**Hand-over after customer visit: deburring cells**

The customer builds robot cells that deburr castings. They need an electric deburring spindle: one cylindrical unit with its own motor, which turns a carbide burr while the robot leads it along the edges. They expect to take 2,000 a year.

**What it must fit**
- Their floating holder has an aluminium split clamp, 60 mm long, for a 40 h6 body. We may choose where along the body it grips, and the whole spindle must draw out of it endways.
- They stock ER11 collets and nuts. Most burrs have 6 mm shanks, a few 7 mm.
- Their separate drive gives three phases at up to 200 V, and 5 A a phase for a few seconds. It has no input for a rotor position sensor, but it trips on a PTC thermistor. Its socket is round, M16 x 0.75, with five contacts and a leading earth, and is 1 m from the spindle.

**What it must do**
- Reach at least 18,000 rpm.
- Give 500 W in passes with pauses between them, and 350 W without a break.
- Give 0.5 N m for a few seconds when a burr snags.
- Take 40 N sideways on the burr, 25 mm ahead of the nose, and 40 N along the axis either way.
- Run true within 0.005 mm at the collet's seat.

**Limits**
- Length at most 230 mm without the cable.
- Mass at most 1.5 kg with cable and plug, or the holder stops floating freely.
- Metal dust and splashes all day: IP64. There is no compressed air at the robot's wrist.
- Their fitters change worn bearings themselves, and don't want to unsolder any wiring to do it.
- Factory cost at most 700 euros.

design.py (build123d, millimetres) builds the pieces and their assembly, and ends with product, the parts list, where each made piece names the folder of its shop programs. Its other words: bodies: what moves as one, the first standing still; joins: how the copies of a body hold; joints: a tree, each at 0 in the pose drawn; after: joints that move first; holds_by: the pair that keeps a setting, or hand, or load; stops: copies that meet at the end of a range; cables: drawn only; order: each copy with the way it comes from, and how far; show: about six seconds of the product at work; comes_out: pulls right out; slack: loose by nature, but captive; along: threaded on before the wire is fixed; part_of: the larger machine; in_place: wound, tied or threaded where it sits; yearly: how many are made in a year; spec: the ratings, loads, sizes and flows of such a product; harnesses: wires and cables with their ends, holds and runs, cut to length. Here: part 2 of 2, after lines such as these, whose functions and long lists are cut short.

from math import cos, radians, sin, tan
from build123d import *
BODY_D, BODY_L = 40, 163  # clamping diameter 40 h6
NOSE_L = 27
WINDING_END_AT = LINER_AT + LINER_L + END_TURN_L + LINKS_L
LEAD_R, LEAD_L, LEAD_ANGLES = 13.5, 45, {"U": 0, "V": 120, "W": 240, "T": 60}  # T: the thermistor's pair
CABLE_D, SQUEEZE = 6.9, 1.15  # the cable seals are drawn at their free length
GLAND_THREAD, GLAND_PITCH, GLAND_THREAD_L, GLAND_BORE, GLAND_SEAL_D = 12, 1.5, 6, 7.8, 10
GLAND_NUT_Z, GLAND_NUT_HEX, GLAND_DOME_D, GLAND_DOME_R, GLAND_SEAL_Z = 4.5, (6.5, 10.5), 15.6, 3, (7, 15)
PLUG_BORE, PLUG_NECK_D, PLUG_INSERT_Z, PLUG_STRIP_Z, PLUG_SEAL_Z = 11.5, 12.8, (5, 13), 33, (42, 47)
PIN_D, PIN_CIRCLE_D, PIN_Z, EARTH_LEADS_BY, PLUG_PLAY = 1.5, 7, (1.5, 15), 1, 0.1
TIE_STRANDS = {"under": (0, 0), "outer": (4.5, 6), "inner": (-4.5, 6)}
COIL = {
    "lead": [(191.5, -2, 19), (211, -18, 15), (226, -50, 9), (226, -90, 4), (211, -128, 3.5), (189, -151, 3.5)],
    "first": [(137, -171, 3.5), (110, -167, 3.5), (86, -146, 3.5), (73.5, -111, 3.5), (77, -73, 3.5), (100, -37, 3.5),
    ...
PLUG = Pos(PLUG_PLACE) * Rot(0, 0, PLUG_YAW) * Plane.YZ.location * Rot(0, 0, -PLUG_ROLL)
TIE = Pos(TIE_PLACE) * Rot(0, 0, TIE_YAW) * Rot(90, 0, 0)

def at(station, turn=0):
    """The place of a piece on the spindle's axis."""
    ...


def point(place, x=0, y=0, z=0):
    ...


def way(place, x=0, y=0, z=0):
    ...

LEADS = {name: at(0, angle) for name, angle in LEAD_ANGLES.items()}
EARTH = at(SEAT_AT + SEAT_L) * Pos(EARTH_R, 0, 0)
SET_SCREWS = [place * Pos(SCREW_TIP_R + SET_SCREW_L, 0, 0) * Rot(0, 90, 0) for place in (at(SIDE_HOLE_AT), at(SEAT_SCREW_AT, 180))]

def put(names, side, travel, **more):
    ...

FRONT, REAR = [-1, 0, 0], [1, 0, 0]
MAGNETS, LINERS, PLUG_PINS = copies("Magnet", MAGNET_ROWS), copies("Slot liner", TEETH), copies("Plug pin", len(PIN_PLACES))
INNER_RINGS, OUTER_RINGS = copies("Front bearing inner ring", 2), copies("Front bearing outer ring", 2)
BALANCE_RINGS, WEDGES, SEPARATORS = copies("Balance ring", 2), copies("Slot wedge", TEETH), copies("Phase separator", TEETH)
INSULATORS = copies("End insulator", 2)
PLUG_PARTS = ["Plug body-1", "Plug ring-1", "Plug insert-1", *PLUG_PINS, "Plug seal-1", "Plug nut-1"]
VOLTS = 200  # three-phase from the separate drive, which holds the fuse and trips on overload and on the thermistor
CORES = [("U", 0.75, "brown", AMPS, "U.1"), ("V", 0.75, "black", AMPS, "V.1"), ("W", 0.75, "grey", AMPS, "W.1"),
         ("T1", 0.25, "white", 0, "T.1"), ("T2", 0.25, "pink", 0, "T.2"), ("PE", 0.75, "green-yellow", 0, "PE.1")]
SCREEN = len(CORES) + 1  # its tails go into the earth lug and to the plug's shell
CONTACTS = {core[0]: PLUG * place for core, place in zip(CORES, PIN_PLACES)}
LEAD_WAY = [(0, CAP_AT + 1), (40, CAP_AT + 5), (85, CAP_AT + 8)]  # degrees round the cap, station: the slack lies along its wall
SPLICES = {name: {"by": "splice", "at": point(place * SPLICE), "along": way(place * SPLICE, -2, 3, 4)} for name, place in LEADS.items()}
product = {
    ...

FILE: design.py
    "harnesses": [*[{  # the leads come tied into the winding; they are drawn through the seat while it is still outside the sleeve
        "name": f"Lead {name}",
        "after": "@seat",
        "ends": {"coil": {"on": "Thermistor-1" if name == "T" else "Winding-1", "by": "lead", "out": REAR, "pitch": 1,
                          "at": point(place, x=LEAD_R, z=WINDING_END_AT)},
                 "tip": {**SPLICES[name], "along": [-c for c in SPLICES[name]["along"]], "mates": f"Motor cable.{name}"}},
        "runs": [{"via": ["coil", LEAD_L, *[point(place * Rot(0, 0, turn), x=LEAD_R, z=z) for turn, z in LEAD_WAY], "tip"],
                  "cover": "white sleeve"}],
        "wires": [[net, f"coil.{end[-1]}", f"tip.{end[-1]}", f"{0.5 if amps else 0.14} mm2 PTFE {colour}", amps]
                  for net, _, colour, amps, end in CORES if end[0] == name],
    } for name, place in LEADS.items()], {
        "name": "Motor cable",
        "after": "@seat",
        "ends": {
            **SPLICES,
            "PE": {"on": "Earth screw-1", "by": "ring M3", "at": point(EARTH), "out": way(EARTH, -1, -1), "row": REAR, "after": "Earth screw-1"},
            "jacket": {"on": "Gland body-1", "by": "strip", "at": point(at(BODY_L - GLAND_THREAD_L)), "along": REAR, "after": "@cap"},
            "tail": {"on": "Plug body-1", "by": "strip", "at": point(PLUG, z=PLUG_STRIP_Z), "along": way(PLUG, z=-1), "after": "Plug body-1"},
            "shell": {"on": "Plug body-1", "by": "solder", "at": point(PLUG, x=PLUG_BORE / 2 - 1, z=PIN_Z[1] + 3), "out": way(PLUG, z=1),
                      "after": "Plug body-1"},
            **{f"pin{net}": {"on": name, "by": "solder", "at": point(place, z=PIN_Z[1]), "out": way(PLUG, z=1), "after": name}
               for (net, place), name in zip(CONTACTS.items(), PLUG_PINS)},
        },
        "holds": {
            "gland": {"by": "Gland seal-1", "at": point(at(BODY_L + sum(GLAND_SEAL_Z) / 2)), "along": REAR, "after": "Gland nut-1"},
            "clamp": {"by": "Plug seal-1", "at": point(PLUG, z=sum(PLUG_SEAL_Z) / 2), "along": way(PLUG, z=-1), "after": "Plug nut-1"},
            # the tie is packing, and comes off for use
            **{name: {"by": "Twist tie-1", "at": point(TIE, *place), "along": way(TIE, z=1), "after": "Twist tie-1"}
               for name, place in TIE_STRANDS.items()},
        },
        "runs": [
            *[[name, 19.5, "jacket"] for name in LEADS],
            ["PE", 36, point(EARTH, -8, -12, 3), point(EARTH, -2, -10, 9), "jacket"],
            ["jacket", 17, "gland", 225, *COIL["lead"], "under", 468, *COIL["first"], "outer", 476, *COIL["second"], "inner", 61, *COIL["tail"], "clamp", 11.5, "tail"],
            *[["tail", 18 + EARTH_LEADS_BY * (net == "PE"), f"pin{net}"] for net in CONTACTS],
            ["tail", 15.5, "shell"],
        ],
        "wires": [*[[net, a, b, f"{size} mm2 {colour}", amps] for k, (net, size, colour, amps, end) in enumerate(CORES, 1)
                    for a, b in ((end, f"jacket.{k}"), (f"tail.{k}", f"pin{net}.1"))],
                  *[["PE", a, b, "0.5 mm2 green-yellow", 0] for a, b in (("PE.1", f"jacket.{SCREEN}"), (f"tail.{SCREEN}", "shell.1"))]],
        "cables": [{"kind": "4x0.75+2x0.25 screened cable", "d": CABLE_D, "from": "jacket", "to": "tail",
                    "cores": [*[[net, str(k), str(k), f"{colour} {size} mm2", amps] for k, (net, size, colour, amps, _) in enumerate(CORES, 1)],
                              ["PE", str(SCREEN), str(SCREEN), "screen", 0]]}],
    }],
    "order": [
        put(["Sleeve-1"], [0, 0, 1], 50),
        {"group": "stator", "steps": [
            {"put": ["Stator core-1"]},
            put(INSULATORS[:1], FRONT, 5),
            put(INSULATORS[1:], REAR, 5),
            put(LINERS, REAR, 70),
            {"put": ["Winding-1"], "in_place": "wound"},
            put(SEPARATORS, FRONT, 80),
            put(WEDGES, FRONT, 75),
            put(["Thermistor-1"], REAR, 10)]},  # the stator is impregnated only now, as a whole
        put(["@stator"], REAR, 100),  # the adhesive is brushed into its own bore, ahead of it
        put(["Set screw-1"], way(SET_SCREWS[0], z=1), 10),
        {"group": "rotor", "steps": [
            {"put": ["Shaft-1"]},
            *[put([name], REAR, 90) for name in (BALANCE_RINGS[0], *MAGNETS, BALANCE_RINGS[1], "Magnet sleeve-1")],
            put(["Rear bearing inner ring-1", "Rear bearing outer ring-1"], REAR, 10),
            put([INNER_RINGS[1], OUTER_RINGS[1]], FRONT, 65),
            put(["Inner spacer-1", "Outer spacer-1"], FRONT, 60),
            put([INNER_RINGS[0], OUTER_RINGS[0]], FRONT, 50),
            put(["Lock nut-1"], FRONT, 40)]},  # the whole rotor is now balanced to G1 at the brass rings, then magnetised
        put(["@rotor"], FRONT, 135),
        put(["Front cover-1"], FRONT, 40),
        put(["V-ring-1"], FRONT, 30),
        put(["Labyrinth collar-1"], FRONT, 30),  # pressed flush with the shaft propped at its rear; in service the cover is its puller
        {"group": "seat", "steps": [{"put": ["Rear seat-1"]}, put(["Wave spring-1"], FRONT, 15)]},
        put(["@seat"], REAR, 25),
        put(["Set screw-2"], way(SET_SCREWS[1], z=1), 10),
        put(["Lock washer-1"], REAR, 10),
        put(["Earth screw-1"], REAR, 10),
        {"group": "cap", "steps": [
            {"put": ["Rear cap-1"]},
            put(["Cap O-ring-1"], FRONT, 15),
            put(["Gland O-ring-1"], REAR, 5),
            put(["Gland body-1"], REAR, 10)]},
        put(["@cap"], REAR, 20),  # screwed in by strap wrench, round the loose cable
        put(["Gland seal-1"], REAR, 15),
        put(["Gland nut-1"], REAR, 15),
        put(PLUG_PARTS, way(PLUG, z=-1), 60),  # shell first, then the pins are soldered and it is closed
        {"group": "chuck", "steps": [{"put": ["Collet nut-1"]}, put(["Collet-1"], REAR, 20)]},
        put(["@chuck"], FRONT, 20),
        {"put": ["Twist tie-1"], "in_place": "tied"},
    ],
    "show": [
        {"move": {"collet": 1620}, "seconds": 1.2},
        {"move": {"collet": 0}, "seconds": 1.2},
        {"move": {"spindle": 2880}, "seconds": 4, "steady": True},
    ],
    "part_of": "robot deburring cell",
    "spec": {
        "volts": VOLTS, "watts": 600, "ip": 64, "grams": 1100,  # 600 W in passes; 420 W without pause in an aluminium holder over the stator
        "mates": [["Shaft-1", "ER11 chuck"], ["Collet nut-1", "ER11 nut"], ["Collet-1", "ER11 collet"],
                  ["Sleeve-1", "spindle clamp 40 h6"], ["Plug ring-1", "M16x0.75"]],
        "loads": [{"on": "Collet nut-1", "newtons": 50, "way": [0, 0, 1], "at": point(at(-NOSE_L))},
                  {"joint": "spindle", "newton_metres": 0.6}, {"joint": "collet", "newton_metres": 18}],
    },
}
